**Background**

Job shops with a flat-bed laser cutter still feed it by forklift or by hand, and the laser stands idle while a sheet is brought. A specialist maker of sheet-handling machines, selling through dealers, wants a floor-standing servo swing-arm loader with a shuttle table. It takes single steel sheets from a stack and lays them on the laser's bed. Dealers install it and shop fitters maintain it. It is a middle-priced product, 120 a year.

**Goals**

- Carry steel sheets up to 3000 x 1500 mm, from 1 mm thick, up to 500 kg.
- Span at least 3.7 m between the centrelines of stack and bed. These lie parallel, one on each side of the machine, and the sheet must arrive parallel to the bed.
- Serve beds 700 to 1000 mm above the floor.
- Deliver a sheet every two minutes, even from the bottom of the stack.
- Let a fresh stack be brought while the loader works; each stack weighs up to 3 t.
- Take one sheet at a time, even when oiled sheets cling together.

**Constraints**

- Height no more than 3.1 m.
- The stack side has a strip of floor 8.6 m long and 2.2 m wide.
- The machine without stacks weighs no more than 3.5 t. The floor is concrete and may be drilled.
- Supply: 400 V three-phase, 3 kW, and compressed air at 6 bar.
- Indoor shop with grinding dust and oil mist.
- Loss of power or air must not drop the sheet at once.
- The user guards the cell with a light curtain, which the machine must obey.
- Wearing parts must be standard items that a dealer can get.

## Design

**What 500 kg at arm's length asks**

A full-size sheet weighs 35 kg per millimetre, so 500 kg is 14 mm thick. The arm must put its centre down on either side of the column. With a boom of length L swinging 60 degrees each way, the two places lie 2 x L x sin 60 apart. The brief's 3.7 m needs 2.14 m; I take 2.4 m, which gives 4.16 m. The pivot stands 400 in front of the column's axis, so the reach is 2.8 m. At mid-swing the end of a 3 m sheet then passes 740 in front of the carriage's hood.

I estimate 205 kg for the suction frame and 357 kg for the boom. With the sheet they bend the column's foot by about 25 kN m. A ballasted base 960 square would need over 4 t on the column's axis, and the whole machine may weigh 3.5 t. So the base is anchored, with twelve M24. With the boom straight ahead, the four in the far row share 25 kN m over 0.84 m, about 7.5 kN each. With it halfway out, the far corner's anchor takes about 10 kN.

An elbow in the arm would free the bed's position, but it adds a loaded bearing and a drive. Stack and bed can be set out on one arc, so the boom stays rigid. A lift at the boom's tip is the other temptation. Each 100 kg hung there adds 576 kg m2 to the swing, so the whole boom rides on a carriage instead.

**Lifting with 600 watts**

The cup lips travel from 375 to 1275 above the floor. That reaches the last sheet on a deck at 400 and clears a bed at 1000 by 260, even under a 14 mm sheet.

Sheet, frame, boom and carriage come to about 1180 kg, or 11.6 kN. A 600 W servo of 1.9 N m through 500:1 gives 1.9 x 500 x 0.85 / 0.077 = 10.5 kN, which is too little. A screw would leave that load on the motor. Two 16B roller chains over 19-tooth sprockets lift the carriage and carry a counterweight inside the column. Steel of 280 x 160 x 800 weighs 281 kg and brings the holding force down to 8.8 kN. In motion I estimate 10.3 kN, so there is little to spare. The speed is 48 mm/s.

Six roller guide blocks on two size 35 rails carry the carriage. Their outer rows are 590 apart, and the lowest blocks see about 21 kN each with the boom straight ahead. With the boom halfway out the side load adds to it, about 28 kN in all, against a rating of 57.9 kN. The rails' seats are milled after the column is welded. Only the left rail has a shoulder; the carriage lines up the right one. Two pleated bellows keep dust off them.

**A swing that can always be stopped**

The boom's hub sits between two 20 mm shelves of the carriage, on a hollow 42CrMo4 shaft of 100. Two opposed taper roller bearings 30220 have an effective spread of about 0.57 m. The 21 kN m at the pivot puts 37 kN on each, and the housings' spigots take it, not their screws.

With the sheet, the swinging inertia is about 5540 kg m2, of which 500 x 2.4² = 2880 is the sheet's mass at the tip. A 150:1 planetary reducer and an 18 to 72 tooth pair make 600:1, so the servo gives 1.9 x 600 x 0.8 = 912 N m and 30 degrees a second. The reducer sees 228 N m of its rated 260. At the peak of 1900 N m the teeth, on a radius of 144, carry 13 kN. Hence the gear is 48 wide, with its working teeth hardened, and a bridge bearing holds the pinion's outer end.

At full speed the boom holds 5540 x 0.524² / 2 = 760 J. Two elastomer buffers at each end take 840 J together, with no help from the drive. They meet flat strikers 3 degrees beyond the working range.

The boom is a welded S355 box, 340 x 450, of 6 mm plate. At its root 20 kN m gives about 16 MPa, and the tip load bends the box by about 0.5 mm. The depth comes from the hub and from stiffness, not from strength.

**Keeping the sheet parallel, and letting go only on purpose**

A crossed roller ring of 380 carries the suction frame under the nose. A 400 W servo through 600:1 gives 610 N m, and the sheet and frame have about 550 kg m2, so the frame reaches 30 degrees a second in half a second. The ring's centre stays open for a hose and a cable.

Fifteen cups of 160 hold about 1 kN each at -0.6 bar: 15 kN for a sheet of 4.9 kN. Twelve float 35 mm on springs, so they seat on an uneven stack. The two closed spines of the frame hold 12.5 litres of vacuum, the ejector has a check valve, and each cup has a valve that shuts if the cup leaks.

The last three cups hang on an end bar. Two 40 mm cylinders rock it up to peel the sheet's end from the stack: 2 x 630 N x 83 / 240 = 436 N, less the bar's weight.

**Two stacks in one strip**

Two trolleys on one level need three places in line, about 11 m. On two levels they pass each other in 7.6 m. The pallet's deck is at 400 and the upper table's at 790, on legs outside the pallet. A 3 t stack of full-size sheets is only 85 high, and 287 is free between the lower deck and the upper table's tubes. Four wheels of 12 kN carry about 8 kN each. The side tubes then see about 180 MPa of their 355, and a rail beam under two passing wheels at most 145 of its 235. A 550 W gear motor pulls each trolley by chain.

**Making 120 a year**

Castings would need patterns for large pieces in small numbers. I use laser-cut plate and sawn tube, welded, with bores and seats cut afterwards in one clamping. The seats of shelves and hub have 2 mm for facing, and the diaphragm's tabs locate the side plates. Shafts and bearing housings are turned. The hood and covers are 2 mm sheet. Servos, reducers, bearings, chains, cups and switchgear are bought.

The arm's cables run from the rear cabinet through the column's foot, up in a hanging loop to the carriage, and through the hollow pivot and the tip. Air runs in a duct under the boom.

The column is assembled first: counterweight, rails, shafts, lift drive. Then come the carriage, the boom with its shaft dropped through the hub, the gears, and the suction frame, which is built on a bench. For service the bellows peel off, three hand holes open the boom, and one nipple greases all six guide blocks.

**Check against the brief**

The double-sheet sensor and the carriage's catch called for below are not yet in the model that follows, and both hold up its release. So do the places of light curtain and fences, which are still to be worked out.

- 500 kg: met by calculation for swing and turn; for the lift, at an estimated 10.3 of 10.5 kN, to be tested.
- Sheet 3000 x 1500: met, with decks 3150 long and at least 1590 wide, and cups spanning 2790 x 1180. From 1 mm thick: to be tested, for sag between the cups.
- Span: met, 4.16 m, with the frame parallel at both ends.
- Bed at 700 to 1000: met.
- Two minutes: met by calculation. The longest strokes take 60 s and two swings 14 s, which leaves 45 s for gripping and peeling. When the trolleys change places, 3.77 m at 0.238 m/s takes 16 s of that.
- Fresh 3 t stack during work: met for room and load; safe access beside the working arm isn't shown (see the light curtain). A stack squared by eye could reach the bed askew, so both trolleys have locating pins; 1530 between their rows holds a sheet of 1500 within 0.8 degrees, about 42 mm over its length. Whether the laser can correct that must be asked of the buyer. The upper table is wider than the pallet, so four of its pins stand on seats welded to its side tubes, under the deck.
- One sheet at a time: missed. On stiff sheets the peel cylinders stall short of their stroke, and no sensor detects a second sheet. A double-sheet sensor must stop the lift just above the stack when two hang there; its sprung seat among the cups has to be worked out, and whether it can judge 14 mm has to be tested.
- Height: met, 2.75 m. Strip: met, about 7.75 m with the cables at the table's end, and under 2 m wide.
- Mass: met by estimate, 2.9 t.
- Supply: met. Lift, swing and turn together give 1.6 kW, about 2 kW with losses, and the controls take 0.24 kW. The trolleys' 1.1 kW on top would pass 3 kW, so the PLC lets them run only while the arm stands still. The 230 V devices need a neutral. For a shop without one, the maker supplies a 5 kVA transformer, 400 to 400 V, delta to star with its star point earthed, which stands before the mains plug and isn't in the model yet. At a power factor of about 0.6, 2.24 kW asks 3.7 kVA of it. The air is used at 6 bar.
- Dust and oil: bellows, seals and a filtered cabinet; to be tested.
- No drop at once: to be tested, by timing the vacuum with air and power off.
- Light curtain: obeyed, through a socket to the safety relay. But the swing takes 1.5 s to stop, in which a person walks 2.4 m, and the loading place lies only 0.7 m from the sheet's end. Where curtain and fences must stand has to be worked out before release.
- Standard wearing parts: met for bearings, chains, seals, buffers, cups, stem bushes and shoe liners; missed for the gears and pinions, which the maker must supply. Bare stem guides and solid plastic shoes would wear out as the maker's own parts. So each stem guide holds two standard bushes of 20 x 23 x 25, and the counterweight's aluminium shoes are lined with self-adhesive polyethylene strip. Whether the maker's spares will do for gears and pinions is a question for the buyer.
- Price: not costed; a costing at 120 a year must show whether it stays in the middle range.

Two weak spots remain. A second hold for the raised load is missed: the lift motor's brake alone carries it, so nobody may stand under it. A spring-applied catch must hold the carriage to the column, for the full 11.6 kN in case the chains fail too; its shock and its room have to be worked out. The swing buffers' rating at their low contact speed, 0.09 m/s, must be confirmed by the supplier.

design.py (build123d, millimetres) builds the pieces and their assembly, and ends with product, the parts list, where each made piece names the folder of its shop programs. Its other words: bodies: what moves as one, the first standing still; joins: how the copies of a body hold; joints: a tree, each at 0 in the pose drawn; stops: copies that meet at the end of a range; loops: pins that close a linkage; couples: gears, screws, belts and cables; springs: their two ends; cables: drawn only; order: each copy with the way it comes from, and how far; show: about six seconds of the product at work; stands: false if it is held, hung or bolted down; mounted: what a wall, door or bench holds; slings: cloth or cord fast to two bodies; yearly: how many are made in a year; spec: the ratings, loads, sizes and flows of such a product; turn: leaves its place by turning; drives: what moves each axis; tools: tool points with their payload; tolerances: datums, sizes and fits that matter, by piece. Part 1 of 7:

FILE: design.py
"""Servo swing-arm sheet loader with its two-level shuttle table."""

import math
from functools import cache

from build123d import *


# ---------------------------------------------------------------- axes
PIVOT_Y, BOOM_L = -400, 2400  # together the reach of 2800
SWING, TURN = 60, 90
LIFT_DOWN, LIFT_UP = 650, 250  # the last sheet is touched at 624, and the contact switch trips at 636
PAYLOAD = 500
SHEET_L, SHEET_W, SHEET_T, LIP_Z = 3000, 1500, 3, 1025

# ---------------------------------------------------------------- column
BASE, BASE_T = 960, 25
ANCHOR_HOLE, ANCHOR_OUT, ANCHOR_IN = 28, 420, 90  # for M24 floor anchors
COLUMN_W, COLUMN_D, COLUMN_H, FOOT_H = 380, 430, 2750, 520
WALL, BACK_T, WEB_T = 10, 8, 12
SIDE, INSIDE, FRONT, BACK, WALL_TOP = COLUMN_W / 2, COLUMN_W / 2 - WALL, -COLUMN_D / 2, COLUMN_D / 2, COLUMN_H - WALL
GUSSET_T, GUSSET_TOP, GUSSET_TOE, GUSSET_CLIP, GUSSET_HOLE, GUSSET_HOLE_AT = 20, 50, 225, 12, 115, (82, 92)
TAB_L, TAB_YS, TAB_PLAY = 95, (-77, 107), 0.4  # the diaphragm's tabs in the side plates
WEB_Y, WEB_TOP, WEB_WINDOW, WEB_WINDOW_Z = -116, 2440, (190, 230), 1225  # the window passes the cables, and a hand to the swing motor
TOP_SCREW_YS = (-170, 0, 170)
ACCESS_AT, ACCESS_D, ACCESS_T, ACCESS_HOLE, ACCESS_PCD = (55, 1255), 176, 2, 140, 160
HAND_HOLE_AT = (0, 280)  # in the back of the foot, for threading cables
SWITCH_Y, CLIP_ZS, CLIP_REACH, CLIP_T = -171, (1092, 1666), 11, 1.2
SWITCH_SIZE, SWITCH_HOLES, SWITCH_BEYOND = (16, 40, 8), 20, 4  # overtravel switches, which trip 6 before the buffers
WINDOW_X, WINDOW_Z, WINDOW, FOOT_WINDOW = -70, 930, (140, 24), (130, 40)  # cable ways
DROP_AT, RISE_AT, SWITCH_WAY_AT, SWITCH_WAY = (WINDOW_X, 165), (53, -82), (-123, -145), 30  # openings in the diaphragm
LANES = ((22, 4), (28, 4), (35, 6), (44, 8), (53, 6), (61, 6), (70, 8), (82, 12))  # the hanging loop: radius and diameter of each line
CLAMP, CLAMP_X, CLAMP_HOLES, FIXED_CLAMP_Z, MOVING_CLAMP_Y, MOVING_CLAMP_Z = (100, 20, 20), 53, 86, 1085, -150, 1349
AIR_UNIT_AT, AIR_HOLE_AT, AIR_HOLE, GROMMET_T = (120, 690), (30, 700), 30, 2
EARTH_AT, LID_EARTH_AT, EARTH_LUG_L, EARTH_LUG_T = (-168, 872), (180, 920), 20, 1
RESISTOR_AT, RESISTOR = (60, 2230), (80, 260, 70)  # on the back, in the open air above the cabinet

# ---------------------------------------------------------------- lift guides: roller profile rail 35
RAIL_X, RAIL_Y, BLOCK_ZS = 135, -160, (1439, 1775, 2029)
RAIL_W, RAIL_H, RAIL_WAIST, RAIL_PITCH, RAIL_HOLES, RAIL_SINK = 34, 30, 25, 40, 42, 12
BLOCK_W, BLOCK_H, BLOCK_GAP, BLOCK_L, BLOCK_STEEL, BLOCK_HOLES, BLOCK_THREAD = 70, 55, 7.5, 124, 79, 50, 12
RAIL_L, RAIL_Z = RAIL_PITCH * RAIL_HOLES, (BLOCK_ZS[0] - LIFT_DOWN + BLOCK_ZS[-1] + LIFT_UP) / 2  # it runs 33 past the blocks at each end
RAIL_BAR_W, RAIL_BAR_T, RAIL_BAR_L = 50, WEB_Y - RAIL_Y, 1700
RAIL_SHOULDER, BLOCK_SHOULDER = 6, 4  # only the left rail has a shoulder; the right one is lined up by the carriage
BUFFER_L, BUFFER_W, BUFFER_H, BUFFER_SEAT, BUFFER_HOLES = 30, 56, 28, 12, 28
BUFFER_Y, BUFFER_XS, BUFFER_BAR_W, BUFFER_BRACKET_L = -174, (60, 82), 60, 68  # the lower pair stands on posts, and the upper one hangs under brackets
DISTRIBUTOR_AT, DISTRIBUTOR, DISTRIBUTOR_HOLES = (-55, 1420), (76, 30, 20), 64  # shares the grease among the six blocks
BELLOWS_W, BELLOWS_DEPTH, BELLOWS_T = 356, 22, 1
UPPER_PLEATS, LOWER_PLEATS = 38, 35  # each bellows is still folded at the far end of the lift

# ---------------------------------------------------------------- lift drive: shafts as (y, z)
DRIVE_AT, FRONT_IDLER_AT, LOWER_IDLER_AT = (70, 2605), (-93, 2578), (70, 2442)
CHAIN_X, CHAIN_PITCH, CHAIN_ROLLER, CHAIN_D, TOOTH_W = 45, 25.4, 15.88, 20, 16.2  # roller chain 16B-1
DRIVE_TEETH, DRIVE_HUB, DRIVE_HUB_L, IDLER_TEETH, IDLER_HUB, IDLER_HUB_L = 19, 100, 45, 13, 78, 40
DRIVE_R, IDLER_R = (CHAIN_PITCH / 2 / math.sin(math.pi / n) for n in (DRIVE_TEETH, IDLER_TEETH))
FRONT_RUN_Y, REAR_RUN_Y = round(FRONT_IDLER_AT[0] - IDLER_R), round(LOWER_IDLER_AT[0] - IDLER_R)
DRIVE_D, IDLER_D, DRIVE_KEY_L, IDLER_KEY_L, COLLAR = 55, 50, 56, 36, 10
DRIVE_ABUTMENT, IDLER_ABUTMENT, IDLER_SCREW_L = 50, 38, 10  # the shoulders meet the inner rings only, and the idlers' set screws stay inside their hubs
DRIVE_BEARING, IDLER_BEARING, SHAFT_END = (40, 80, 18), (30, 62, 16), 178  # 6208 and 6206
DRIVE_CAP_D, DRIVE_CAP_T, DRIVE_SPIGOT, DRIVE_CAP_PCD, DRIVE_CAP_SCREWS, DRIVE_BOSS_D, DRIVE_BOSS_H = 150, 12, 100, 128, 8, 96, 5
IDLER_CAP_D, IDLER_CAP_T, IDLER_SPIGOT, IDLER_CAP_PCD, IDLER_CAP_SCREWS = 100, 8, 72, 86, 6
SPIGOT_PLAY, PAD_OUT = 0.4, 2  # the drive's two pads are let into the side plates, and faced and bored in line after welding
END_SHIM, END_PLAY, END_RELIEF = 2, 0.1, 2  # behind each outer ring, a shim pack is chosen to suit the column's width as welded
BEVEL_FLANGE, BEVEL_CORNER, BEVEL_SPIGOT, BEVEL_HOLES = (210, 200, 20), 12, 180, (180, 140)
BEVEL_W, BEVEL_UP, BEVEL_DOWN, BEVEL_OUT, BEVEL_INPUT_AT, BEVEL_STAGE_D, BEVEL_STAGE_L = 150, 140, 135, 150, 85, 110, 70
BEVEL_WHEEL, BEVEL_SHAFT, BEVEL_KEY_L, LIFT_RATIO = 130, 60, 80, 500
DOWEL_D, DOWEL_HOLE = 10, 9.99  # an undersize stock reamer, so that every m6 dowel sits tight
BEVEL_DOWEL_L, BEVEL_DOWELS = 30, [(s * BEVEL_HOLES[0] / 2, s * 45) for s in (-1, 1)]  # they take the reducer's peak of 1620 N m with 8 kN each
WEIGHT_W, WEIGHT_T, WEIGHT_H, WEIGHT_TOP = 280, 160, 800, 1630
STRIP_W, STRIP_T, STRIP_L = 30, 10, 1800
SHOE_W, SHOE_H, SHOE_T, SHOE_HOLES, SHOE_SEAT, SHOE_PITCH, SHOE_PLAY = 70, 80, 25, 44, 14, 680, 2
SHOE_SINK, SHOE_LINER = 18, (15, 2)  # the strips that line a shoe: width and thickness
LIFT_ANCHOR, ANCHOR_IN_WEIGHT = dict(d=16, stud=80, head=(36, 26, 40), link=25.6, pin=8.2), 40

# ---------------------------------------------------------------- servos and planetary reducers
SERVO_600 = dict(side=80, length=165, pilot=70, pcd=90, screw=6, shaft=19, shaft_l=35)  # 1.9 N m at 3000 rpm
SERVO_HEAVY = dict(side=110, length=185, pilot=95, pcd=130, screw=8, shaft=19, shaft_l=35)  # 600 W too, with a rotor of 6 kg cm2 and a brake of 2.5 N m
SERVO_400 = dict(side=60, length=150, pilot=50, pcd=70, screw=5, shaft=14, shaft_l=30)  # 1.27 N m at 3000 rpm
SERVO_FLANGE, SERVO_PLUGS, SERVO_PLUG_X, SERVO_PLUG_OUT, SUN_GAP = 8, (0.5, 0.88), 10, 12, 0.2
PLANETARY = dict(d=115, length=200, pilot=80, pcd=100, screw=10, shaft=32, end=12, ratio=150)
SWING_REDUCER, TURN_REDUCER = dict(PLANETARY, shaft_l=65, servo=SERVO_HEAVY), dict(PLANETARY, shaft_l=55, servo=SERVO_400)
SHAFT_SHOULDER, END_WASHER, HUB_SCREW_Z = 6, (56, 4), 24

# ---------------------------------------------------------------- cabinet
CABINET_W, CABINET_D, CABINET_Z, CABINET_H, CABINET_T, CABINET_LIP = 520, 323, 790, 1170, 2, 30
CABINET_REAR, CABINET_TOP = BACK + CABINET_D, CABINET_Z + CABINET_H
SOCKET_X, MAINS_Z, SIGNAL_ZS, GLAND_XS, GLAND_Y = -228, 820, (1715, 1760), (85, 130, 175, 220), 300
VENT, VENT_HOLE, VENT_SCREWS, VENT_Y, FAN_Z, OUTLET_Z = 150, 125, 138, 405, 990, 1840
LID_W, LID_H, LID_D, LID_OPEN, SILL_H = 496, 1090, 17, 180, 60  # the lid is a door, folded as a pan
GASKET_W, GASKET_IN, GASKET_BITE = 12, 4, 0.3
HINGE_D, HINGE_L, HINGE_PIN, HINGE_LIFT, HINGE_RING, HINGE_ZS = 12, 60, 7, 22, 1, (980, 1770)
LOCK_D, LOCK_FLATS, LOCK_L, LOCK_GRIP, LOCK_CAM, LOCK_LAP, LOCK_ZS = 19, 16, 20, 20.2, (35, 16, 2), 8, (1050, 1700)
ENTRY, ENTRY_SCREWS = (172, 56, 10), (156, 40)  # seals the cables' way into the column
PANEL_Z, PANEL, PANEL_HOLE, PANEL_SCREWS = 1600, (230, 176), (192, 138), (212, 158)
STOP_AT, RESET_AT, ALARM_AT, MAIN_SWITCH_AT, SWITCH_HOLE = (-80, 1420), (0, 1420), (80, 1420), (470, 1680), 22.3  # the main switch is in the right wall
MOUNT_W, MOUNT_H, MOUNT_Z, MOUNT_T, MOUNT_GAP = 400, 900, 1440, 4, 15
MOUNT_SCREWS = [(x, z) for x in (-150, 150) for z in (1005, 1875)]
DEVICE_EAR, DEVICE_EAR_T = 14, 3
DEVICES = {  # width, height, depth, and places (x, z) on the mounting plate
    "Breaker": ((72, 85, 70), [(-160, 1770)]),
    "Mains filter": ((60, 120, 80), [(-85, 1770)]),
    "Contactor": ((60, 78, 90), [(-15, 1770), (55, 1770)]),
    "Power supply": ((63, 125, 113), [(150, 1770)]),
    "PLC": ((240, 90, 80), [(-70, 1560)]),
    "Safety relay": ((90, 100, 115), [(130, 1560)]),
    "Servo drive": ((60, 170, 170), [(x, 1320) for x in (-165, -90, -15)]),
    "Inverter": ((68, 150, 130), [(65, 1320), (155, 1320)]),
    "Terminal row": ((300, 50, 45), [(0, 1090)]),
}

# ---------------------------------------------------------------- carriage
CARRIAGE_W, CARRIAGE_T, CARRIAGE_Z, CARRIAGE_TOP = 350, 25, 1375, 2090
CARRIAGE_Y = RAIL_Y - BLOCK_H + BLOCK_SHOULDER - CARRIAGE_T  # its front face
SLOT_W, SLOT_Z, RIB_T, RIB_D = 124, 1512, 15, 55
CARRIAGE_WINDOW, CARRIAGE_WINDOW_R, CARRIAGE_WINDOW_AT = (66, 30), 12, (60, 1420)
SHELF_T, LOW_SHELF_Z, TOP_SHELF_Z, LOW_SHELF_W = 20, 1480, 1968, 280
BRACE_T, BRACE_L, LEDGE_Z, LEDGE_T = 15, 150, 1658, 10
TOP_BRACE_X, TOP_BRACE_T, TOP_BRACE_L, TOP_BRACE_H, TOP_BRACE_HEAD = 135, 22, 235, 100, 30  # on the top shelf, between the blocks' screws
TOP_BRACE_KNEE, TOP_BRACE_KNEE_R, TOP_BRACE_LOW, TOP_BRACE_TOE = 79, 12, 33, 23  # from its knee on, it runs under the swing gear
HOOD_T, HOOD_TOP, HOOD_FRONT, HOOD_CHAMFER, HOOD_SCREW_YS = 2, 2095, -555, 100, (-290, -420)
TONGUE_W, TONGUE_Y, TONGUE_END = 170, WEB_Y - 7, (192, 59)  # carries the chain anchors; its wider end meets the upper buffers
BELLOWS_BAR_T, CLAMP_BRACKET_T = 12, 6  # the bar's tab meets the lower buffers
STOP_BUFFER = (50, 50, 10, 20)  # of the turn axis and the trolleys: diameter, length, thread and stud
SWING_BUFFER, SWING_BUFFER_END, SWING_BUFFER_BORE, SWING_BUFFER_FLOOR = (70, 61, 12, 12), 60, 32, 12  # a hollow barrel with a stroke of 29, which bulges to 86
SWING_STOP, SWING_BUFFER_R, SWING_BUFFER_ZS = SWING + 3, 167, (1580, 1860)  # two buffers at each end, level with the hub's plates; the strikers meet them squarely
WEDGE_CLIP, WEDGE_NIB = 8, 3
SWING_TRIPS, SWING_SWITCH_GAP = ((SWING + 2, 188), (SWING - 35, 167)), 3  # overtravel and slow-down switches: the angle at which the root plate comes under one, and its radius

# ---------------------------------------------------------------- pivot and gears
TAPER_BORE, TAPER_OD, TAPER_T, TAPER_INNER, TAPER_OUTER, TAPER_ROLLERS = 100, 180, 37, 34, 29, 20  # 30220
TAPER_ANGLE, TAPER_LEAN, TAPER_APEX, TAPER_REACH = 16, 14.12, -259.3, 286.9
HOUSING_D, HOUSING_FLANGE, HOUSING_FLANGE_T, HOUSING_PCD, HOUSING_SCREWS, HOUSING_IN, HOUSING_OUT = 200, 236, 12, 218, 8, 23, 33
SEAL, ABUTMENT, CAGE_ROOM = (120, 140, 12), 115, (164, 5)  # the spacers' ends, and the room behind the outer ring, clear the cage
SPOT_FACE, SHELF_SPOT, HUB_SPOT = 2, 240, 124  # the seats of housings and spacers are faced after welding
PIVOT_NIPPLE_R = 78
TAPER_SEAT = SEAL[2] + CAGE_ROOM[1] - HOUSING_IN  # the outer ring's back, from the housing's seat
HOUSING_ZS = (TOP_SHELF_Z + SHELF_T - SPOT_FACE, LOW_SHELF_Z + SPOT_FACE)
HEAD_Z, LOCKNUT_Z = HOUSING_ZS[0] + TAPER_SEAT + TAPER_T, HOUSING_ZS[1] - TAPER_SEAT - TAPER_T
HEAD_D, HEAD_T, HEAD_PILOT, HEAD_PCD, PIVOT_BORE, PIVOT_END, PIVOT_THREAD = 130, 15, 58, 80, 50, 1428, 27
HEAD_SCREW_ANGLES, HEAD_DOWEL_ANGLES, DOWEL_L, DOWEL_SEAT = (45, 90, 135, 225, 270, 315), (0, 180), 50, 18
PIVOT_KEY_Z, PIVOT_KEY_L, PIVOT_WINDOW_Z, PIVOT_WINDOW = 1865, 70, 1700, (100, 36)
LOCKNUT, SHIM = (130, 18), (120, 2)  # the shim pack is chosen for 0.05 of preload
GREASE_CAP_D, GREASE_CAP_H, GREASE_CAP_T, GREASE_CAP_GRIP, GREASE_CAP_HOLE, FELT, FELT_BITE = 186, 28, 4, 9, 56, (60, 90), 0.3
GEAR_T, PINION_FACE, BACKLASH = 25, 29, 0.02  # the turn pair's widths; each gear's teeth are thinned by this share of the module
SWING_GEAR_T, SWING_PINION_FACE, GEAR_RECESS, GEAR_RECESS_R = 48, 50, (HEAD_D + 2, 8), 0.8  # the swing gear reaches down round the shaft's head
SWING_MODULE, SWING_TEETH, SWING_PINION, SWING_PINION_HUB = 4, 72, 18, 52
TURN_MODULE, TURN_TEETH, TURN_PINION, TURN_PINION_HUB = 3, 96, 24, 52
SWING_PINION_L, TURN_PINION_L = 116, 51
PINION_SINK, SUNK_WASHER = (42, 12), (40, 4)  # the swing pinion's end washer and screw lie inside its journal
PINION_BEARING, PINION_JOURNAL = (50, 80, 16), 17  # 6010: the swing pinion's outer end runs in a bridge
BRIDGE_T, BRIDGE_BOSS, BRIDGE_ARM, BRIDGE_POST_D, BRIDGE_POSTS = 15, 104, 30, 30, [(-88, -39), (88, -39), (0, 60)]
BRIDGE_SINK = (20, 10)  # keeps the screws' heads clear of the hood
SWING_CENTRES, TURN_CENTRES = SWING_MODULE * (SWING_TEETH + SWING_PINION) / 2, TURN_MODULE * (TURN_TEETH + TURN_PINION) / 2

# ---------------------------------------------------------------- boom: x from the pivot
BOOM_W, BOOM_Z, BOOM_H, BOOM_T, ROOT_X, ROOT_T = 340, 1510, 450, 6, 100, 20
BOOM_TOP, BOOM_IN = BOOM_Z + BOOM_H, BOOM_W / 2 - BOOM_T
HUB_R, HUB_Z, HUB_H, HUB_SKIN, HUB_PLATE_T, HUB_VENT_PCD, ROOT_HOLE = 115, 1535, 370, 8, 50, 156, 150
BAFFLE_XS, BAFFLE_WINDOW = (750, 1350, 1900), (230, 330)
HAND_HOLE_XS, STRIKER_T = (400, 1050, 1625), 70  # a hand hole in the roof of each bay, for the lines
COVER_X, COVER_TOP, COVER_RIDGE, COVER_END, COVER_KNEE, COVER_SEAM, COVER_T, COVER_PLAY = 2015, 2060, 2450, 2625, 1620, 2205, 2, 0.5
COVER_SCREWS, FRONT_SCREW_Z, NOSE_TIE = [(2100, 1900), (2240, 1560), (2580, 1560)], 1605, (8, 30, 1585)  # the tie takes the front screw: its thickness, height and lower edge
ROOF_END, FLOOR_X, FLOOR_T, NOSE_END, NOSE_TIP = 2060, 2130, 15, 2620, 1600
DUCT_X, DUCT_L, DUCT_W, DUCT_H, DUCT_T, DUCT_Y, DUCT_MITRE = 430, 1750, 60, 40, 3, 80, 45
DUCT_SLOT, DUCT_SLOT_XS = (150, 30), (570, 2025)

# ---------------------------------------------------------------- tip: crossed roller ring 210 x 380 x 40
RING_BORE, RING_D, RING_H, RING_TRACK, RING_ROLLER, RING_HOLES, RING_IN_PCD, RING_OUT_PCD, RING_SINK = 210, 380, 40, 297.3, 16, 16, 240, 350, 13
SEAT_T, SEAT_BORE, FLOOR_HOLE, FLOOR_RELIEF = 15, 316, 280, 40
RING_NIPPLE_ANGLE = 180 + 180 / RING_HOLES
RING_Z = BOOM_Z - SEAT_T - RING_H
GEAR_HUB_D, GEAR_HUB_BORE, GEAR_HUB_H, PILOT_H = 270, 190, 40, 5
REST_L, REST_T, REST_H, REST_Y, REST_HOLES, MOTOR_PLATE_T, MESH_SETTING = 140, 20, 55, 150, 80, 10, 6
MOTOR_PLATE_Z = BOOM_Z + FLOOR_T + REST_H
DOG_R, DOG_W, DOG_T, DOG_H, DOG_FOOT, DOG_SCREWS, DOG_NOTCH = RING_IN_PCD / 2, 36, 25, 88, (90, 25), 66, (20, 13)  # on the turn gear, astride one of its screws
STOP_BAR, STOP_BAR_X, STOP_BAR_Z = (15, 60), -78, 1593  # the dog meets its buffers at 95 degrees
TURN_TRIP, SWITCH_PLATE_T, SWITCH_PLATE_SPINE, SWITCH_PLATE_ARM, SWITCH_PLATE_SCREWS = TURN + 2, 8, 60, 36, 160
NOSE_BOX = (60, 30, 25)
DISC_T, DISC_LAND, DISC_RELIEF, DISC_HOLE, DRAIN_PCD = 15, 280, 2, 120, 146
NECK_D, NECK_T, PEDESTAL_RIBS, PEDESTAL_RIB_T, RIB_TOP_R, RIB_TOE_R, RIB_HOLE, RIB_HOLE_AT = 180, 8, 8, 15, 172, 245, 50, (140, 58)
PLATE_W, PLATE_L, PLATE_T, PLATE_Z, PLATE_HOLE, DRIVER_HOLE = 600, 720, 15, 1317, 100, 24
NECK_H = RING_Z - DISC_T - PLATE_Z - PLATE_T

# ---------------------------------------------------------------- suction frame: from the tip's axis
SPINE_X, SPINE_W, SPINE_H, SPINE_T, SPINE_FAR, SPINE_NEAR, SPINE_CAP_T, FORK_PLATE_T = 265, 50, 80, 5, 1360, -890, 3, 8
SLEEVE_T, SLEEVE_PLAY, SLEEVE_L, HANGER_L, HANGER_Y = 4, 2, 45, 90, 250
SLEEVE_W, SLEEVE_H = (v + 2 * SLEEVE_T + SLEEVE_PLAY for v in (SPINE_W, SPINE_H))
SPINE_Z, WELD_NUT = PLATE_Z - SLEEVE_H + SLEEVE_T + SPINE_H / 2, (14, 6.5)
BAR, BAR_T, BAR_L = 40, 3, 1140
BAR_Z, HOLDER = PLATE_Z - SLEEVE_PLAY - SLEEVE_H - BAR / 2, BAR + 2 * SLEEVE_T + SLEEVE_PLAY
CUP_XS, CUP_YS = (-510, 0, 510), (1335, 640, -280, -800)
CUP_D, CUP_TOP_D, CUP_H, CUP_THREAD, CUP_PLATE, BELLOWS_CUP_H = 160, 80, 42, 14, 22, 65
GUIDE_D, GUIDE_Z, GUIDE_H = 36, 1178, 55
CUP_OFFSET = (HOLDER + GUIDE_D) / 2
STEM_D, STEM_FOOT_D, STEM_BORE, STEM_THREAD, STEM_END, FLOAT = 20, 24, 8.8, 16, 13, 35
STEM_FLATS, STEM_FLATS_L, STEM_WASHER = 21, 14, (17, 30, 3)  # for a spanner; ISO 7089 M16
GUIDE_BUSH, GUIDE_LIP = (STEM_D, 23, 25), (STEM_D + 0.5, 4)  # two bushes in each guide, above a lip that stops the stem's foot
SPRING_D, SPRING_WIRE, SPRING_COILS, SPRING_FREE = 29, 2, 14, 135
SPRING_L = GUIDE_Z - LIP_Z - CUP_H
G18, G18_PITCH, VALVE_H, VALVE_PORT_Z, VALVE_PORT_OUT, FITTING_DROP, FITTING_OUT = 9.73, 0.907, 34, 15, 24, 18, 20  # G1/8 ports
PORT_YS = (*CUP_YS[:2], -180, CUP_YS[3], -720, 0)  # under each spine: four rows, the peel bar and the feed
HOSE_SAG, HOSE_SAG_AT = 25, (0.35, 0.4)  # each cup's hose hangs this far under its port, at these shares of its way
EJECTOR_AT, PEEL_VALVE_AT, IO_BOX_AT = (0, 230), (-120, -215), (120, -215)  # under the plate
EJECTOR, PEEL_VALVE, IO_BOX = (150, 70, 60), (110, 35, 40), (110, 40, 30)

# ---------------------------------------------------------------- peel: points as (y, z)
PEEL_AT, CYLINDER_AT, PEEL_BAR_AT = (-1055, 1262), (-919, 1345), (-1295, 1145)
POST_AT, POST_STOP_AT, POST_IN = (PEEL_BAR_AT[0], 1335), (-1300, 1270), 25  # each post swings on its lever's tip, until its lower pin meets the lever
POST_D, POST_T, POST_SLOT, POST_SLOT_Z, LEVER_TIP_R = 60, 4, 14, 1190, 24
FORK_T, FORK_GAP, FORK_TOP, FORK_END, FORK_EAR, LEVER_T, BOSS_D, POST_TOP = 10, 30, 1298, -1090, 14, 12, 32, 1358
PEEL_PIN, CYLINDER_PIN, BUSH_D, BUSH_L, EYE_W, PEEL_SLEEVE = 16, 12, 18, 20, 28, 22
CYLINDER_SIDE, CYLINDER_BORE, CYLINDER_L, CYLINDER_CAP, CYLINDER_EYE, STROKE = 54, 40, 155, 33, 25, 50  # ISO 15552, 40 x 50
ROD_D, ROD_OUT, ROD_THREAD, ROD_NUT, CLEVIS_L, CLEVIS_W = 16, 30, 24, 6, 48, 25
ROD_SHOULDER = CYLINDER_EYE + CYLINDER_L + ROD_OUT + STROKE
CLEVIS_AT = (CYLINDER_AT[0] - ROD_SHOULDER - ROD_NUT - CLEVIS_L, CYLINDER_AT[1])

# ---------------------------------------------------------------- shuttle table: from the tip's axis
BEAM, BEAM_T, BEAM_X, BEAM_Z, BEAM_NEAR, BEAM_L, BEAM_CAP_T = 120, 4, 810, 40, -1920, 3810, 5
BEAM_TOP, BEAM_FAR, CROSS_BEAM_YS = BEAM_Z + BEAM, BEAM_NEAR + 2 * BEAM_L, (-1740, -60, 2480, 4560)
TRACK, TRACK_NEAR, TRACK_L, PALLET_X, UPPER_X, STOP_L, STOP_H = 20, -1640, 3525, 760, 860, 40, 120
CHAIN_RAIL, TABLE_BUFFER_Z, BUMPER_T, BUMPER_H = (10, 20), 255, 8, 67
END_ZONE, END_SWITCH_Z, END_SWITCH_GAP, BRACKET_T, BRACKET_W, BRACKET_OUT, BRACKET_ZS = 130, 272, 4, 4, 30, 40, (140, 290)  # a switch sees the fork over the last 130 to a buffer
TRACK_FAR = TRACK_NEAR + 2 * TRACK_L
FOOT_YS, FOOT_X, FOOT_PLATE, FOOT_PLATE_X, FOOT_LUG, FOOT_LUG_X = (-1500, 900, 3000, 5300), 695, (220, 240, 20), 760, (130, 120, 20), 590
FOOT_D, FOOT_PAD_H, FOOT_STUD = 90, 14, 70
FOOT_TAB, FOOT_TAB_W, FOOT_TAB_T, FOOT_TAB_HOLE = 85, 36, 5, 14  # for an M12 floor anchor
EAR_L, EAR_H, EAR_T, EAR_GAP, EAR_SET, EAR_CHAMFER, END_PLATE_T, END_GUSSET_L, END_GUSSET_H = 170, 130, 10, 80, 60, 35, 8, 50, 120
TABLE_AXLE_SET, TABLE_AXLE_Z, TABLE_TEETH, TABLE_PITCH, TABLE_ROLLER, TABLE_TOOTH_W, TABLE_CHAIN_D = 140, 235, 15, 19.05, 12.07, 11.1, 14  # chain 12B-1
RETURN_PLAY = 1.6  # between a return sprocket's sleeve and its welded ears, whose gap scatters by 1.2
TABLE_R = TABLE_PITCH / 2 / math.sin(math.pi / TABLE_TEETH)
TABLE_MOTOR_D, TABLE_MOTOR_L, TABLE_MOTOR_PCD, TABLE_MOTOR_PILOT, TABLE_SHAFT, MOTOR_EAR_H = 140, 440, 115, 80, 30, 150
WHEEL_D, WHEEL_FLANGE, WHEEL_W, AXLE_D, CHEEK_T, CHEEK_L, WHEEL_PLATE_T = 100, 112, 34, 20, 8, 130, 8
WHEEL_Z = BEAM_TOP + TRACK + WHEEL_D / 2
TROLLEY_L, TUBE_W, TUBE_H, TUBE_T, SIDE_TUBE_T, DECK_T, TROLLEY_CROSS = 3150, 50, 100, 3, 5, 3, 5  # for a stack of 3 t
PALLET_W, PALLET_TOP, PALLET_WHEEL_Y = 1590, 400, 1480
UPPER_W, UPPER_TOP, UPPER_Y, UPPER_WHEEL_Y = 2 * UPPER_X + TUBE_W, 790, 3770, 1500
CHASSIS_Z = PALLET_TOP - DECK_T - TUBE_H
LUG_W, LUG_L, LUG_H, LUG_Z, LUG_Y, LUG_HOLES = 37, 25, 50, 236, 36, (38, 14)
AXLE_HEAD, AXLE_L, CIRCLIP = (30, 4), 55, (19, 28, 1.2)
TABLE_ANCHOR, ANCHOR_TAIL = dict(d=10, stud=100, head=(22, 16, 26), link=15.8, pin=5.7), 15  # each takes up 50 of chain
PIN_D, PIN_H, PIN_X, PIN_Y, PIN_HOLE, PIN_TIP = 20, 140, 775, -1550, 28, (6, 25)  # 1530 between the rows, for sheets of 1500 to 1520
PINS = [*[(-PIN_X, y) for y in (-1160, -345, 470, 1285)], *[(x, PIN_Y) for x in (-495, 0, 495)], *[(PIN_X, y) for y in (-890, -575, -20, 620, 1285)]]
UPPER_PINS = [*[(x, y) for x in (-PIN_X, PIN_X) for y in (-1285, 1285)], *[(x, 0) for x in (-PIN_X, PIN_X)], *[(x, PIN_Y) for x in (-495, 0, 495)]]
PIN_SEAT = (90, 50, 20)  # under the first four of the upper table's pins; the others stand on its cross tubes

# ---------------------------------------------------------------- standards
PITCH = {4: 0.7, 5: 0.8, 6: 1, 8: 1.25, 10: 1.5, 12: 1.75, 16: 2, 20: 2.5}
CLEAR = {4: 4.5, 5: 5.5, 6: 6.6, 8: 9, 10: 11, 12: 13.5, 16: 17.5}
CAP_HEAD = {4: 7, 5: 8.5, 6: 10, 8: 13, 10: 16, 12: 18}
HEX_KEY = {4: 3, 5: 4, 6: 5, 8: 6, 10: 8, 12: 10}
WASHER, CLINCH = (8.4, 16, 1.6), (5.4, 0.9, 7.9, 2)  # ISO 7089 M8; clinch nut M4: shank, its length, body, its height
NUT = {5: (8, 4.7, 2.7), 6: (10, 5.2, 3.2), 8: (13, 6.8, 4), 10: (16, 8.4, 5), 12: (18, 10.8, 6), 16: (24, 14.8, 8), 20: (30, 18, 10)}  # across flats, height, height of the thin nut
KEY = {14: (5, 5, 3), 19: (6, 6, 3.5), 20: (6, 6, 3.5), 30: (8, 7, 4), 32: (10, 8, 5), 40: (12, 8, 5), 50: (14, 9, 5.5), 55: (16, 10, 6), 100: (28, 16, 10)}  # DIN 6885: width, height, depth in the shaft
SHOULDER = {12: (18, 9, 10, 16), 16: (24, 11, 12, 18), 20: (30, 14, 16, 22)}  # ISO 7379: head, its height, thread, its length
EDGE_BREAK = 0.4  # on the cut edges of the large plates that hands meet
SLIP, PILOT_PLAY, TIGHT = 0.04, 0.2, 0.015  # off a shaft that slips into its bore; off a large bolted pilot; a bearing ring's interference

S235, S355, DC01, C45, CRMO, MNCR = "mild steel S235", "structural steel S355", "steel DC01", "steel C45", "alloy steel 42CrMo4", "case-hardening steel 16MnCr5"
WHITE, ORANGE, GREY, BLACK, BLACKENED = "#e4e4e8 paint", "#f03c0c paint", "#58585c paint", "#18181a paint", "blackened steel"


# ================================================================ places and lists
LOW, HIGH = (Align.CENTER, Align.CENTER, Align.MIN), (Align.CENTER, Align.CENTER, Align.MAX)
UP, DOWN, LEFT, RIGHT, FORE, AFT = (0, 0, 1), (0, 0, -1), (-1, 0, 0), (1, 0, 0), (0, -1, 0), (0, 1, 0)
FLIP, BOTH = Rot(180, 0, 0), (-1, 1)
PIVOT = Pos(0, PIVOT_Y, 0)
BOOM = PIVOT * Rot(0, 0, SWING - 90)
NOSE = BOOM * Pos(BOOM_L, 0, 0)
TIP = Pos(NOSE.position)
PIECES, AT, BODIES = {}, {}, {"frame": []}


def facing(point, way, x_way=None):
    """A place whose z points that way; its y points up if it can."""
    return Location(Plane(point, x_way or (RIGHT if way[2] else (-way[1], way[0], 0)), way))


def across_x(x, y=0, z=0):
    """For a plate drawn in (y, z), thick toward +x."""
    return facing((x, y, z), RIGHT)


def across_y(y, x=0, z=0):
    """For a plate drawn in (x, z), thick toward -y."""
    return facing((x, y, z), FORE)


def circle_of(diameter, count, start=0):
    return [(diameter / 2 * math.cos(a), diameter / 2 * math.sin(a)) for a in (math.radians(start + 360 * k / count) for k in range(count))]


def corners_of(width, height):
    return [(a * width / 2, b * height / 2) for a in BOTH for b in BOTH]


def on(places, points, z=0):
    """The places of a pattern of points, z above each of these places."""
    return [place * Pos(*point, z) for place in places for point in points]


def copies(name, *numbers):
    return [f"{name}-{k}" for k in numbers or range(1, len(AT[name]) + 1)]


def listed(name, body, places, entry):
    """Enters a piece; body is one name, or names that share the copies equally."""
    PIECES[name], AT[name], bodies = entry, places, [body] if isinstance(body, str) else body
    for k, copy in enumerate(copies(name)):
        BODIES.setdefault(bodies[k * len(bodies) // len(places)], []).append(copy)


def made(name, material, finish, body, places, **more):
    listed(name, body, places, {"folder": name.lower().replace(" ", "_"), "material": material, "finish": finish, **more})


def bought(name, what, body, places, material=None, finish=None, grams=None, **more):
    known = {"material": material, "finish": finish, "grams": grams}
    listed(name, body, places, {"bought": what, **{k: v for k, v in known.items() if v}, **more})


def thread(d, start, end, male=False, pitch=None):
    return {"male": male, "d": d, "pitch": pitch or PITCH[d], "from": list(start), "to": list(end)}


# ================================================================ features
def bore(d, depth):
    """A hole down from each current place."""
    Cylinder(d / 2, depth, align=HIGH, mode=Mode.SUBTRACT)


def blind_thread(d, depth):
    """A tapped hole down from each current place, with the tap drill's run-on."""
    bore(d, depth)
    bore(d - PITCH[d], depth + 3 * PITCH[d])


def holes(d, points):
    """Round holes in the current sketch."""
    with Locations(*points):
        Circle(d / 2, mode=Mode.SUBTRACT)


def window(size, points, radius=8):
    with Locations(*points):
        RectangleRounded(*size, radius, mode=Mode.SUBTRACT)


def panel(x0, x1, y0, y1, mode=Mode.ADD):
    with Locations((x0, y0)):
        Rectangle(x1 - x0, y1 - y0, align=(Align.MIN, Align.MIN), mode=mode)


def break_edges(plate):
    """Chamfers a cut plate's outline on both faces."""
    flats = plate.faces().sort_by(Axis.Z)
    chamfer([*flats[0].outer_wire().edges(), *flats[-1].outer_wire().edges()], EDGE_BREAK)


def drum(d, z0, z1, mode=Mode.ADD):
    with Locations((0, 0, z0)):
        Cylinder(d / 2, z1 - z0, align=LOW, mode=mode)


def half_section(*corners):
    """Half the section of a round piece, from corners (diameter, z) or (diameter, z, chamfer)."""
    points, outline = [Vector(c[0] / 2, c[1]) for c in corners], []
    for k, (corner, point) in enumerate(zip(corners, points)):
        neighbours = points[k - 1], points[(k + 1) % len(points)]
        outline += [point + (n - point).normalized() * corner[2] for n in neighbours] if len(corner) > 2 else [point]
    with BuildSketch(Plane.XZ) as section:
        Polygon(*outline, align=None)
    return section.sketch


def folded_section(corners, t):
    """Sheet that runs round these outer corners, turning left, with an inner bend radius of one thickness."""
    with BuildSketch() as section:
        with BuildLine() as outer:
            FilletPolyline(*corners, radius=2 * t)
            offset(amount=t, side=Side.LEFT)
        make_face()
    return section.sketch


def hexagon(flats, z0, z1, mode=Mode.ADD):
    with BuildSketch(Plane.XY.offset(z0)) as outline:
        RegularPolygon(flats / 2, 6, major_radius=False)
    extrude(outline.sketch, amount=z1 - z0, mode=mode)


def hub_keyway(d, z0, z1):
    w, h, deep = KEY[d]
    with Locations((0, 0, z0)):
        Box(d / 2 + h - deep + 0.3, w, z1 - z0, align=(Align.MIN, Align.CENTER, Align.MIN), mode=Mode.SUBTRACT)


def key_place(d, z):
    """The floor of a keyseat on the +x side of a shaft."""
    return facing((d / 2 - KEY[d][2], 0, z), RIGHT, UP)


def keyseat(d, z, length, turn=0, mode=Mode.SUBTRACT):
    with BuildSketch(Rot(0, 0, turn) * key_place(d, z)) as outline:
        SlotOverall(length, KEY[d][0])
    extrude(outline.sketch, amount=KEY[d][1], mode=mode)


def gear_outline(module, teeth):
    """Involute teeth of 20 degrees, one on +x, with the roots that the hob leaves."""
    pitch_r, angle = module * teeth / 2, math.radians(20)
    base_r, tip_r, root_r = pitch_r * math.cos(angle), pitch_r + module, pitch_r - 1.25 * module
    half = module * (math.pi / 2 - BACKLASH) / (2 * pitch_r)
    involute = lambda r: math.tan(a := math.acos(min(base_r / r, 1))) - a
    nose, deep = 0.2 * module, 1.05 * module  # the hob's corner: its radius, and its centre's depth
    corner, root = half * pitch_r + deep * math.tan(angle) + nose / math.cos(angle), []
    for rolled in (deep / math.tan(angle) * k / 8 for k in range(9)):
        grown = 1 + nose / math.hypot(deep, rolled)
        root.append((math.hypot(pitch_r - deep * grown, rolled * grown), (corner + rolled) / pitch_r - math.atan2(rolled * grown, pitch_r - deep * grown)))
    root = [p for p in root if p[0] < pitch_r - 0.7 * module]
    flank = [(r, half + involute(pitch_r) - involute(r)) for r in (root[-1][0] + (tip_r - root[-1][0]) * k / 5 for k in range(6))]
    root[-1] = flank[0]
    at = lambda r, a: (r * math.cos(a), r * math.sin(a))
    with BuildLine() as tooth:
        for side in BOTH:
            for part in (root, flank):
                ThreePointArc(*[at(r, side * a) for r, a in (part[0], part[len(part) // 2], part[-1])])
        Line(at(tip_r, -flank[-1][1]), at(tip_r, flank[-1][1]))
        Line(at(*root[0]), at(root_r, 2 * math.pi / teeth - root[0][1]))
    return Face(Wire([edge.rotate(Axis.Z, 360 * k / teeth) for k in range(teeth) for edge in tooth.edges()]))


def box_tube(w, h, t, length):
    """Rectangular hollow section along z, with outer corners of two walls' radius."""
    with BuildSketch() as section:
        RectangleRounded(w, h, 2 * t)
        RectangleRounded(w - 2 * t, h - 2 * t, t, mode=Mode.SUBTRACT)
    extrude(section.sketch, amount=length / 2, both=True)


# ================================================================ standard parts
@cache
def make_cap_screw(d, length):  # ISO 4762
    with BuildPart() as screw:
        revolve(half_section((0, -length), (d, -length, 0.6), (d, 0), (CAP_HEAD[d], 0), (CAP_HEAD[d], d, d / 10), (0, d)), Axis.Z)
        hexagon(HEX_KEY[d], 0.45 * d, d, Mode.SUBTRACT)
    return screw.part


@cache
def make_button_screw(d, length):  # ISO 7380
    head, high = {4: 7.6, 5: 9.5, 6: 10.5}[d], 0.55 * d
    with BuildPart() as screw:
        revolve(half_section((0, -length), (d, -length, 0.5), (d, 0), (head, 0), (head, 0.15 * high), (0.85 * head, 0.55 * high), (0.45 * head, high), (0, high)), Axis.Z)
        hexagon(0.6 * d, 0.4 * high, high, Mode.SUBTRACT)
    return screw.part


@cache
def make_countersunk_screw(d, length):  # ISO 10642
    with BuildPart() as screw:
        revolve(half_section((0, -length), (d, -length, 0.6), (d, -0.62 * d), (2.24 * d, 0), (0, 0)), Axis.Z)
        hexagon(HEX_KEY[d] - 1, -0.44 * d, 0, Mode.SUBTRACT)
    return screw.part


@cache
def make_hexagon_bolt(d, length):  # ISO 4017
    with BuildPart() as bolt:
        revolve(half_section((0, -length), (d, -length, 0.6), (d, 0), (0, 0)), Axis.Z)
        hexagon(CAP_HEAD[d], 0, 0.66 * d)
    return bolt.part


@cache
def make_set_screw(d, length):  # ISO 4026
    with BuildPart() as screw:
        revolve(half_section((0, -length), (d, -length, 0.6), (d, 0), (0, 0)), Axis.Z)
        hexagon(d / 2, -0.6 * d, 0, Mode.SUBTRACT)
    return screw.part


@cache
def make_shoulder_screw(d, length):  # ISO 7379
    head, high, end, end_l = SHOULDER[d]
    with BuildPart() as screw:
        revolve(half_section((0, -length - end_l), (end, -length - end_l, 1), (end, -length), (d - SLIP, -length, 0.4), (d - SLIP, 0), (head, 0), (head, high, 1), (0, high)), Axis.Z)
        hexagon(d / 2, high / 2, high, Mode.SUBTRACT)
    return screw.part


@cache
def make_nut(d, flats, high):
    with BuildPart() as nut:
        hexagon(flats, 0, high)
        drum(d, 0, high, Mode.SUBTRACT)
    return nut.part


@cache
def make_lock_nut(d):  # ISO 7040
    flats, high, _ = NUT[d]
    with BuildPart() as nut:
        hexagon(flats, 0, high)
        revolve(half_section((0, high), (0.94 * flats, high), (0.8 * flats, high + 0.3 * d), (0, high + 0.3 * d)), Axis.Z)
        drum(d, 0, 2 * high, Mode.SUBTRACT)
    return nut.part


@cache
def make_clinch_nut():
    shank, shank_l, body, high = CLINCH
    with BuildPart() as nut:
        revolve(half_section((4, -shank_l), (shank, -shank_l), (shank, 0), (body, 0), (body, high, 0.3), (4, high)), Axis.Z)
    return nut.part


@cache
def make_ring(inside, outside, high):
    """A washer, spacer, bush or bearing ring."""
    edge = min(0.3, (outside - inside) / 8, high / 4)
    with BuildPart() as ring:
        revolve(half_section((inside, 0, edge), (outside, 0, edge), (outside, high, edge), (inside, high, edge)), Axis.Z)
    return ring.part


def ball_race(inside, outside, high, play):
    """From a ball bearing's upper face to its lower one: the inner ring's lands and its groove, as (diameter, z)."""
    land, deep = inside + 0.32 * (outside - inside) + play, 0.12 * (outside - inside)
    return [(land, high), (land, 0.72 * high), (land - deep, 0.6 * high), (land - deep, 0.4 * high), (land, 0.28 * high), (land, 0)]


@cache
def make_inner_ring(inside, outside, high):
    with BuildPart() as ring:
        revolve(half_section((inside, 0, 0.3), (inside, high, 0.3), *ball_race(inside, outside, high, 0)), Axis.Z)
    return ring.part


@cache
def make_outer_ring(inside, outside, high):  # with its seals; the balls are one ridge
    with BuildPart() as ring:
        revolve(half_section((outside, 0, 0.3), (outside, high, 0.3), *ball_race(inside, outside, high, 0.1)), Axis.Z)
    return ring.part


@cache
def make_dowel(d, length):  # ISO 8734
    with BuildPart() as dowel:
        revolve(half_section((0, 0), (d, 0, 1), (d, length, 1), (0, length)), Axis.Z)
    return dowel.part


@cache
def make_key(d, length):  # DIN 6885 A, for a shaft of d
    with BuildPart() as key:
        with BuildSketch():
            SlotOverall(length, KEY[d][0])
        extrude(amount=KEY[d][1])
    return key.part


@cache
def make_grease_nipple():  # DIN 71412 A, M6
    with BuildPart() as nipple:
        revolve(half_section((0, -5), (6, -5, 0.6), (6, 3), (4.5, 5), (6.5, 8), (4, 10.5), (0, 10.5)), Axis.Z)
        hexagon(7, 0, 3)
    return nipple.part


@cache
def make_angle_nipple():  # DIN 71412 C, M6; its head points to +x
    with BuildPart() as nipple:
        revolve(half_section((0, -5), (6, -5, 0.6), (6, 0), (0, 0)), Axis.Z)
        hexagon(9, 0, 12.5)
        with Locations(facing((0, 0, 8), RIGHT)):
            drum(4.5, 0, 8)
            drum(6.5, 8, 12)
    return nipple.part


@cache
def make_stop_buffer():  # with a steel base and its stud
    d, length, stud, stud_l = STOP_BUFFER
    with BuildPart() as buffer:
        revolve(half_section((0, -stud_l), (stud, -stud_l, 0.6), (stud, 0), (d, 0), (d, length, 4), (0, length)), Axis.Z)
    return buffer.part


@cache
def make_round_switch():  # M12 x 1; its face at z = 0
    with BuildPart() as switch:
        revolve(half_section((0, 0), (12, 0, 0.5), (12, -60), (9, -60), (7, -66), (0, -66)), Axis.Z)
    return switch.part


def sprocket_teeth(pitch, roller, teeth, width):
    """The toothed plate of an ISO 606 sprocket, about z = 0."""
    r = pitch / 2 / math.sin(math.pi / teeth)
    with BuildSketch() as plate:
        Circle(r + 0.36 * roller)
        with PolarLocations(r, teeth):
            Circle(0.505 * roller, mode=Mode.SUBTRACT)
            Polygon((-0.2 * roller, -0.46 * roller), (0.5 * roller, -0.78 * roller), (0.5 * roller, 0.78 * roller), (-0.2 * roller, 0.46 * roller), align=None, mode=Mode.SUBTRACT)
    extrude(plate.sketch, amount=width / 2, both=True)


@cache
def make_sprocket(pitch, roller, teeth, width, hub, length, d):
    """Bored and keyed, with an M8 set screw over the key."""
    with BuildPart() as sprocket:
        sprocket_teeth(pitch, roller, teeth, width)
        drum(hub, 0, length - width / 2)
        drum(d, -width, length, Mode.SUBTRACT)
        hub_keyway(d, -width, length)
        with Locations(facing((hub / 2, 0, length / 2), RIGHT)):
            bore(8, hub / 2)
    return sprocket.part


def cap_screws(name, d, length, body, places, finish=None):
    bought(name, f"ISO4762 M{d}x{length}", body, places, finish=finish)
    FASTENERS[name] = lambda: make_cap_screw(d, length)

def button_screws(name, d, length, body, places, finish=None):
    bought(name, f"ISO7380 M{d}x{length}", body, places, finish=finish)
    FASTENERS[name] = lambda: make_button_screw(d, length)


def washers(name, body, places):
    bought(name, "ISO7089 M8", body, places)
    FASTENERS[name] = lambda: make_ring(*WASHER)


def keys(name, d, length, body, places):
    bought(name, f"parallel key DIN 6885 A {KEY[d][0]} x {KEY[d][1]} x {length}", body, places, C45, "bright steel")
    FASTENERS[name] = lambda: make_key(d, length)


def dowels(name, length, body, places):
    bought(name, f"hardened dowel pin {DOWEL_D} m6 x {length}, steel, ISO 8734", body, places, "steel", "ground steel")
    FASTENERS[name] = lambda: make_dowel(DOWEL_D + TIGHT, length)


def stop_buffers(name, body, places, finish="#c8a020 plastic"):
    d, length, stud, stud_l = STOP_BUFFER
    bought(name, f"cellular polyurethane stop buffer {d} x {length} with M{stud} stud, 100 J", body, places, "polyurethane", finish, 110, threads=[thread(stud, (0, 0, 0), (0, 0, -stud_l), True)])
    FASTENERS[name] = make_stop_buffer


def grease_nipples(name, body, places, angled=False):
    bought(name, "angled cone grease nipple M6 x 5, 90 degrees" if angled else "cone grease nipple M6 x 5", body, places, "steel", "zinc steel", threads=[thread(6, (0, 0, 0), (0, 0, -5), True)])
    FASTENERS[name] = make_angle_nipple if angled else make_grease_nipple


def axles(name, d, length, body, places):
    """Shoulder screws, each with its self-locking nut."""
    _, _, end, end_l = SHOULDER[d]
    bought(name, f"ground shoulder screw ISO 7379, {d} x {length}, M{end}", body, places, "steel", BLACKENED, threads=[thread(end, (0, 0, -length), (0, 0, -length - end_l), True)])
    bought(f"{name} nut", f"ISO7040 M{end}", body, [place * Pos(0, 0, -length) * FLIP for place in places])
    FASTENERS[name], FASTENERS[f"{name} nut"] = lambda: make_shoulder_screw(d, length), lambda: make_lock_nut(end)


def sprockets(name, chain, sizes, body, places, screw_l=12):
    _, _, teeth, _, hub, length, d = sizes
    key_top = d / 2 + KEY[d][1] - KEY[d][2]
    bought(name, f"sprocket {chain}, {teeth} teeth, bore {d}, keyway {KEY[d][0]}", body, places, C45, "steel", threads=[thread(8, (hub / 2, 0, length / 2), (key_top + 0.3, 0, length / 2))])
    bought(f"{name} screw", f"ISO4026 M8x{screw_l}", body, [place * facing((key_top + screw_l, 0, length / 2), RIGHT) for place in places])
    FASTENERS[name], FASTENERS[f"{name} screw"] = lambda: make_sprocket(*sizes), lambda: make_set_screw(8, screw_l)


def standard(name):
    return FASTENERS[name]()


FASTENERS = {}


# ================================================================ servo motors and planetary reducers
def servo_rooms(length):
    """From the flange back: windings, brake and encoder, each as (z from, z to)."""
    return [(-0.58 * length, -0.14 * length), (-0.78 * length, -0.68 * length), (-0.94 * length, -0.88 * length)]


def make_servo_case(side, length, pilot, pcd, screw, shaft, shaft_l):
    with BuildPart() as case:
        with BuildSketch():
            RectangleRounded(side, side, side / 12)
        extrude(amount=-SERVO_FLANGE)
        with BuildSketch(Plane.XY.offset(-SERVO_FLANGE)):  # fluted at the corners, for the screws
            Rectangle(side, side)
            with Locations(*corners_of(side, side)):
                RectangleRounded(0.42 * side, 0.42 * side, side / 12, mode=Mode.SUBTRACT)
        extrude(amount=SERVO_FLANGE - 0.82 * length)
        drum(0.9 * side, -length, -0.82 * length)
        drum(pilot - SLIP, 0, 3)
        with Locations(*[(s * SERVO_PLUG_X, side / 2 + SERVO_PLUG_OUT / 2, -length * f) for s, f in zip(BOTH, SERVO_PLUGS)]):  # keyed plugs: power with brake, and encoder
            Box(16, 2 * SERVO_PLUG_OUT + 4, 26)
        with Locations(*circle_of(pcd, 4, 45)):
            bore(CLEAR[screw], SERVO_FLANGE)
        drum(shaft + 0.1, -0.94 * length, 3, Mode.SUBTRACT)
        for z0, z1 in servo_rooms(length):
            drum(0.55 * side + 1, z0 - 0.05, z1 + 0.05, Mode.SUBTRACT)
    return case.part


def make_servo_rotor(side, length, pilot, pcd, screw, shaft, shaft_l):
    with BuildPart() as rotor:
        revolve(half_section((0, -0.94 * length), (shaft, -0.94 * length), (shaft, shaft_l, 0.8), (0, shaft_l)), Axis.Z)
        for z0, z1 in servo_rooms(length):  # magnets, brake disc, encoder disc
            drum(0.55 * side, z0, z1)
        keyseat(shaft, shaft_l - 13, 20, mode=Mode.ADD)
    return rotor.part


def hub_screw(radius):
    return facing((0, radius, HUB_SCREW_Z), AFT)


def motor_flange(servo, place):
    """A reducer's square input flange with the servo's pilot and tapped holes; z of the place points into the reducer."""
    with Locations(place):
        Box(servo["side"], servo["side"], 18, align=LOW)
        drum(servo["pilot"], 0, 4, Mode.SUBTRACT)
        drum(2 * servo["shaft"] + 1, 0, 40.05, Mode.SUBTRACT)
        with Locations(*on([FLIP], circle_of(servo["pcd"], 4, 45))):
            bore(servo["screw"], 15)
        with Locations(hub_screw(servo["side"])):  # reaches the input hub's set screw
            bore(8, servo["side"])


def motor_threads(servo, place):
    return [thread(servo["screw"], (place * Pos(*p, 0)).position, (place * Pos(*p, 15)).position) for p in circle_of(servo["pcd"], 4, 45)]


def hub_thread(servo):
    return [thread(5, hub_screw(servo["shaft"]).position, hub_screw(servo["shaft"] / 2).position)]


def make_reducer_input(servo, length):
    """The keyed hub that takes the servo's shaft, with the sun gear's shaft."""
    with BuildPart() as hub:
        drum(2 * servo["shaft"], 5, 40)
        drum(servo["shaft"], 40, length)
        drum(servo["shaft"] + 0.02, 0, servo["shaft_l"] + 1, Mode.SUBTRACT)
        hub_keyway(servo["shaft"], 0, servo["shaft_l"] + 1)
        with Locations(hub_screw(servo["shaft"])):
            bore(5, servo["shaft"])
    return hub.part


def make_planetary_case(d, length, pilot, pcd, screw, shaft, servo, **_):
    with BuildPart() as case:
        revolve(half_section((0, 18 - length), (0.7 * d, 18 - length), (0.7 * d, 40 - length), (d, 40 - length, 2), (d, 0, 1), (pilot - SLIP, 0), (pilot - SLIP, 4, 0.5), (0, 4)), Axis.Z)
        motor_flange(servo, Pos(0, 0, -length))
        drum(servo["shaft"] + 0.1, -length, 0, Mode.SUBTRACT)
        drum(0.75 * d + 0.5, -0.6 * length - 0.05, -0.2 * length + 0.05, Mode.SUBTRACT)
        drum(shaft + 8.1, -0.2 * length, 4, Mode.SUBTRACT)
        with Locations(*circle_of(pcd, 4, 45)):
            bore(screw, 2.2 * screw)
    return case.part


def make_planetary_output(d, length, shaft, shaft_l, end, servo, **_):
    with BuildPart() as output:
        revolve(half_section((0, -0.6 * length), (0.75 * d, -0.6 * length), (0.75 * d, -0.2 * length), (shaft + 8, -0.2 * length), (shaft + 8, SHAFT_SHOULDER),  # the planet carriers
                             (shaft, SHAFT_SHOULDER), (shaft, shaft_l, 1), (0, shaft_l)), Axis.Z)
        drum(servo["shaft"] + 2 * SUN_GAP, -0.6 * length, -0.4 * length + SUN_GAP, Mode.SUBTRACT)
        keyseat(shaft, (shaft_l + SHAFT_SHOULDER) / 2, shaft_l - 16, mode=Mode.ADD)
        with Locations((0, 0, shaft_l)):
            bore(end, 2.5 * end)
    return output.part


def servo(axis, sizes, what, grams, body, place):
    """A servo on a reducer's input flange, and its screws."""
    what = f"AC servo motor {what}, 3000 rpm, 220 V, with 24 V holding brake and multi-turn absolute encoder"
    bought(f"{axis} motor", what, body, [place], "aluminium", "#2a2a2c paint" if axis != "Lift" else "#6a6a6c paint", round(0.72 * grams))
    bought(f"{axis} rotor", what, f"{axis.lower()} rotor", [place], "steel", "bright steel", round(0.28 * grams))
    bought(f"{axis} hub screw", "ISO4026 M5x6", f"{axis.lower()} rotor", [place * hub_screw(sizes["shaft"] / 2 + 6)])
    FASTENERS[f"{axis} hub screw"] = lambda: make_set_screw(5, 6)
    cap_screws(f"{axis} motor screw", sizes["screw"], 20, body, [at * FLIP for at in on([place], circle_of(sizes["pcd"], 4, 45), -SERVO_FLANGE)])


def planetary(axis, sizes, body, place, turned=Rot(0, 0, 0), grams=9500):
    what = f"low-backlash planetary reducer {sizes['d']}, {sizes['ratio']} to 1, 260 N m rated and 520 peak, for a motor flange of {sizes['servo']['side']}"
    flange = Pos(0, 0, -sizes["length"])
    mounting = [thread(sizes["screw"], (*p, 0), (*p, -2.2 * sizes["screw"])) for p in circle_of(sizes["pcd"], 4, 45)]
    bought(f"{axis} reducer", what, body, [place], "steel", BLACKENED, round(0.6 * grams), threads=mounting + motor_threads(sizes["servo"], flange))
    bought(f"{axis} reducer input", what, f"{axis.lower()} rotor", [place * flange], "steel", "bright steel", threads=hub_thread(sizes["servo"]))
    bought(f"{axis} reducer output", what, f"{axis.lower()} pinion", [place * turned], "steel", "bright steel", round(0.35 * grams),
           threads=[thread(sizes["end"], (0, 0, sizes["shaft_l"]), (0, 0, sizes["shaft_l"] - 2.5 * sizes["end"]))])


def pinion_features(module, teeth, width, hub, length, d, journal=0):
    top = length - journal
    drum(hub, 0, top - width)
    extrude(Pos(0, 0, top - width) * gear_outline(module, teeth), amount=width)
    if journal:
        revolve(half_section((0, top), *pinion_journal(length), (0, length)), Axis.Z)
    revolve(half_section((0, 0), (d + 1, 0), (d, 0.5), (d, length - 0.5), (d + 1, length), (0, length)), Axis.Z, mode=Mode.SUBTRACT)
    hub_keyway(d, 0, length)


def pinion_journal(length):
    """Above the teeth: the inner ring's shoulder and its seat, as (diameter, z)."""
    seat, shoulder, z = PINION_BEARING[0] + TIGHT, PINION_BEARING[0] + 7, length - PINION_BEARING[2]
    return [(shoulder, length - PINION_JOURNAL), (shoulder, z), (seat, z), (seat, length - 1), (seat - 2, length)]


# ================================================================ column
ORIGIN = [Pos(0, 0, 0)]
IDLERS = (FRONT_IDLER_AT, LOWER_IDLER_AT)
DRIVE_CAP_HOLES, IDLER_CAP_HOLES, ACCESS_HOLES = circle_of(DRIVE_CAP_PCD, DRIVE_CAP_SCREWS), circle_of(IDLER_CAP_PCD, IDLER_CAP_SCREWS), circle_of(ACCESS_PCD, 4, 45)
AIR_UNIT_HOLES = [(AIR_UNIT_AT[0] + s * 30, AIR_UNIT_AT[1] + 50) for s in BOTH]
SWITCH_ZS = (BLOCK_ZS[0] - BLOCK_STEEL / 2 - LIFT_DOWN - SWITCH_BEYOND, BLOCK_ZS[-1] + BLOCK_STEEL / 2 + LIFT_UP + SWITCH_BEYOND)
SWITCH_HOLES_AT, CLAMP_HOLES_AT = [(0, s * SWITCH_HOLES / 2) for s in BOTH], [(s * CLAMP_HOLES / 2, 0) for s in BOTH]


def around(centre, points):
    return [(centre[0] + a, centre[1] + b) for a, b in points]


def ear_holes(size):
    return [(0, s * (size[1] + DEVICE_EAR) / 2) for s in BOTH]


@cache
def make_base_plate():
    with BuildPart() as plate:
        with BuildSketch():
            RectangleRounded(BASE, BASE, 10)
            holes(ANCHOR_HOLE, [p for size in ((ANCHOR_OUT, ANCHOR_OUT), (ANCHOR_OUT, ANCHOR_IN), (ANCHOR_IN, ANCHOR_OUT)) for p in corners_of(2 * size[0], 2 * size[1])])
        extrude(amount=BASE_T)
        break_edges(plate)
    return plate.part


def side_plate(openings, windows=()):
    """What both side plates have, less the openings of one: (diameter, points), and windows (size, points, radius)."""
    with BuildSketch() as outline:
        panel(FRONT, BACK, BASE_T, WALL_TOP)
        with Locations(*[(y, FOOT_H - WALL / 2 + TAB_PLAY / 2) for y in TAB_YS]):
            Rectangle(TAB_L + TAB_PLAY, WALL + TAB_PLAY, mode=Mode.SUBTRACT)
        holes(IDLER_SPIGOT + SPIGOT_PLAY, IDLERS)
        holes(6, [p for centre in IDLERS for p in around(centre, IDLER_CAP_HOLES)])
        for d, points in openings:
            holes(d, points)
        for opening in windows:
            window(*opening)
    extrude(outline.sketch, amount=WALL)
    with Locations(*[facing((y, WALL_TOP, WALL / 2), AFT) for y in TOP_SCREW_YS]):
        blind_thread(5, 13)
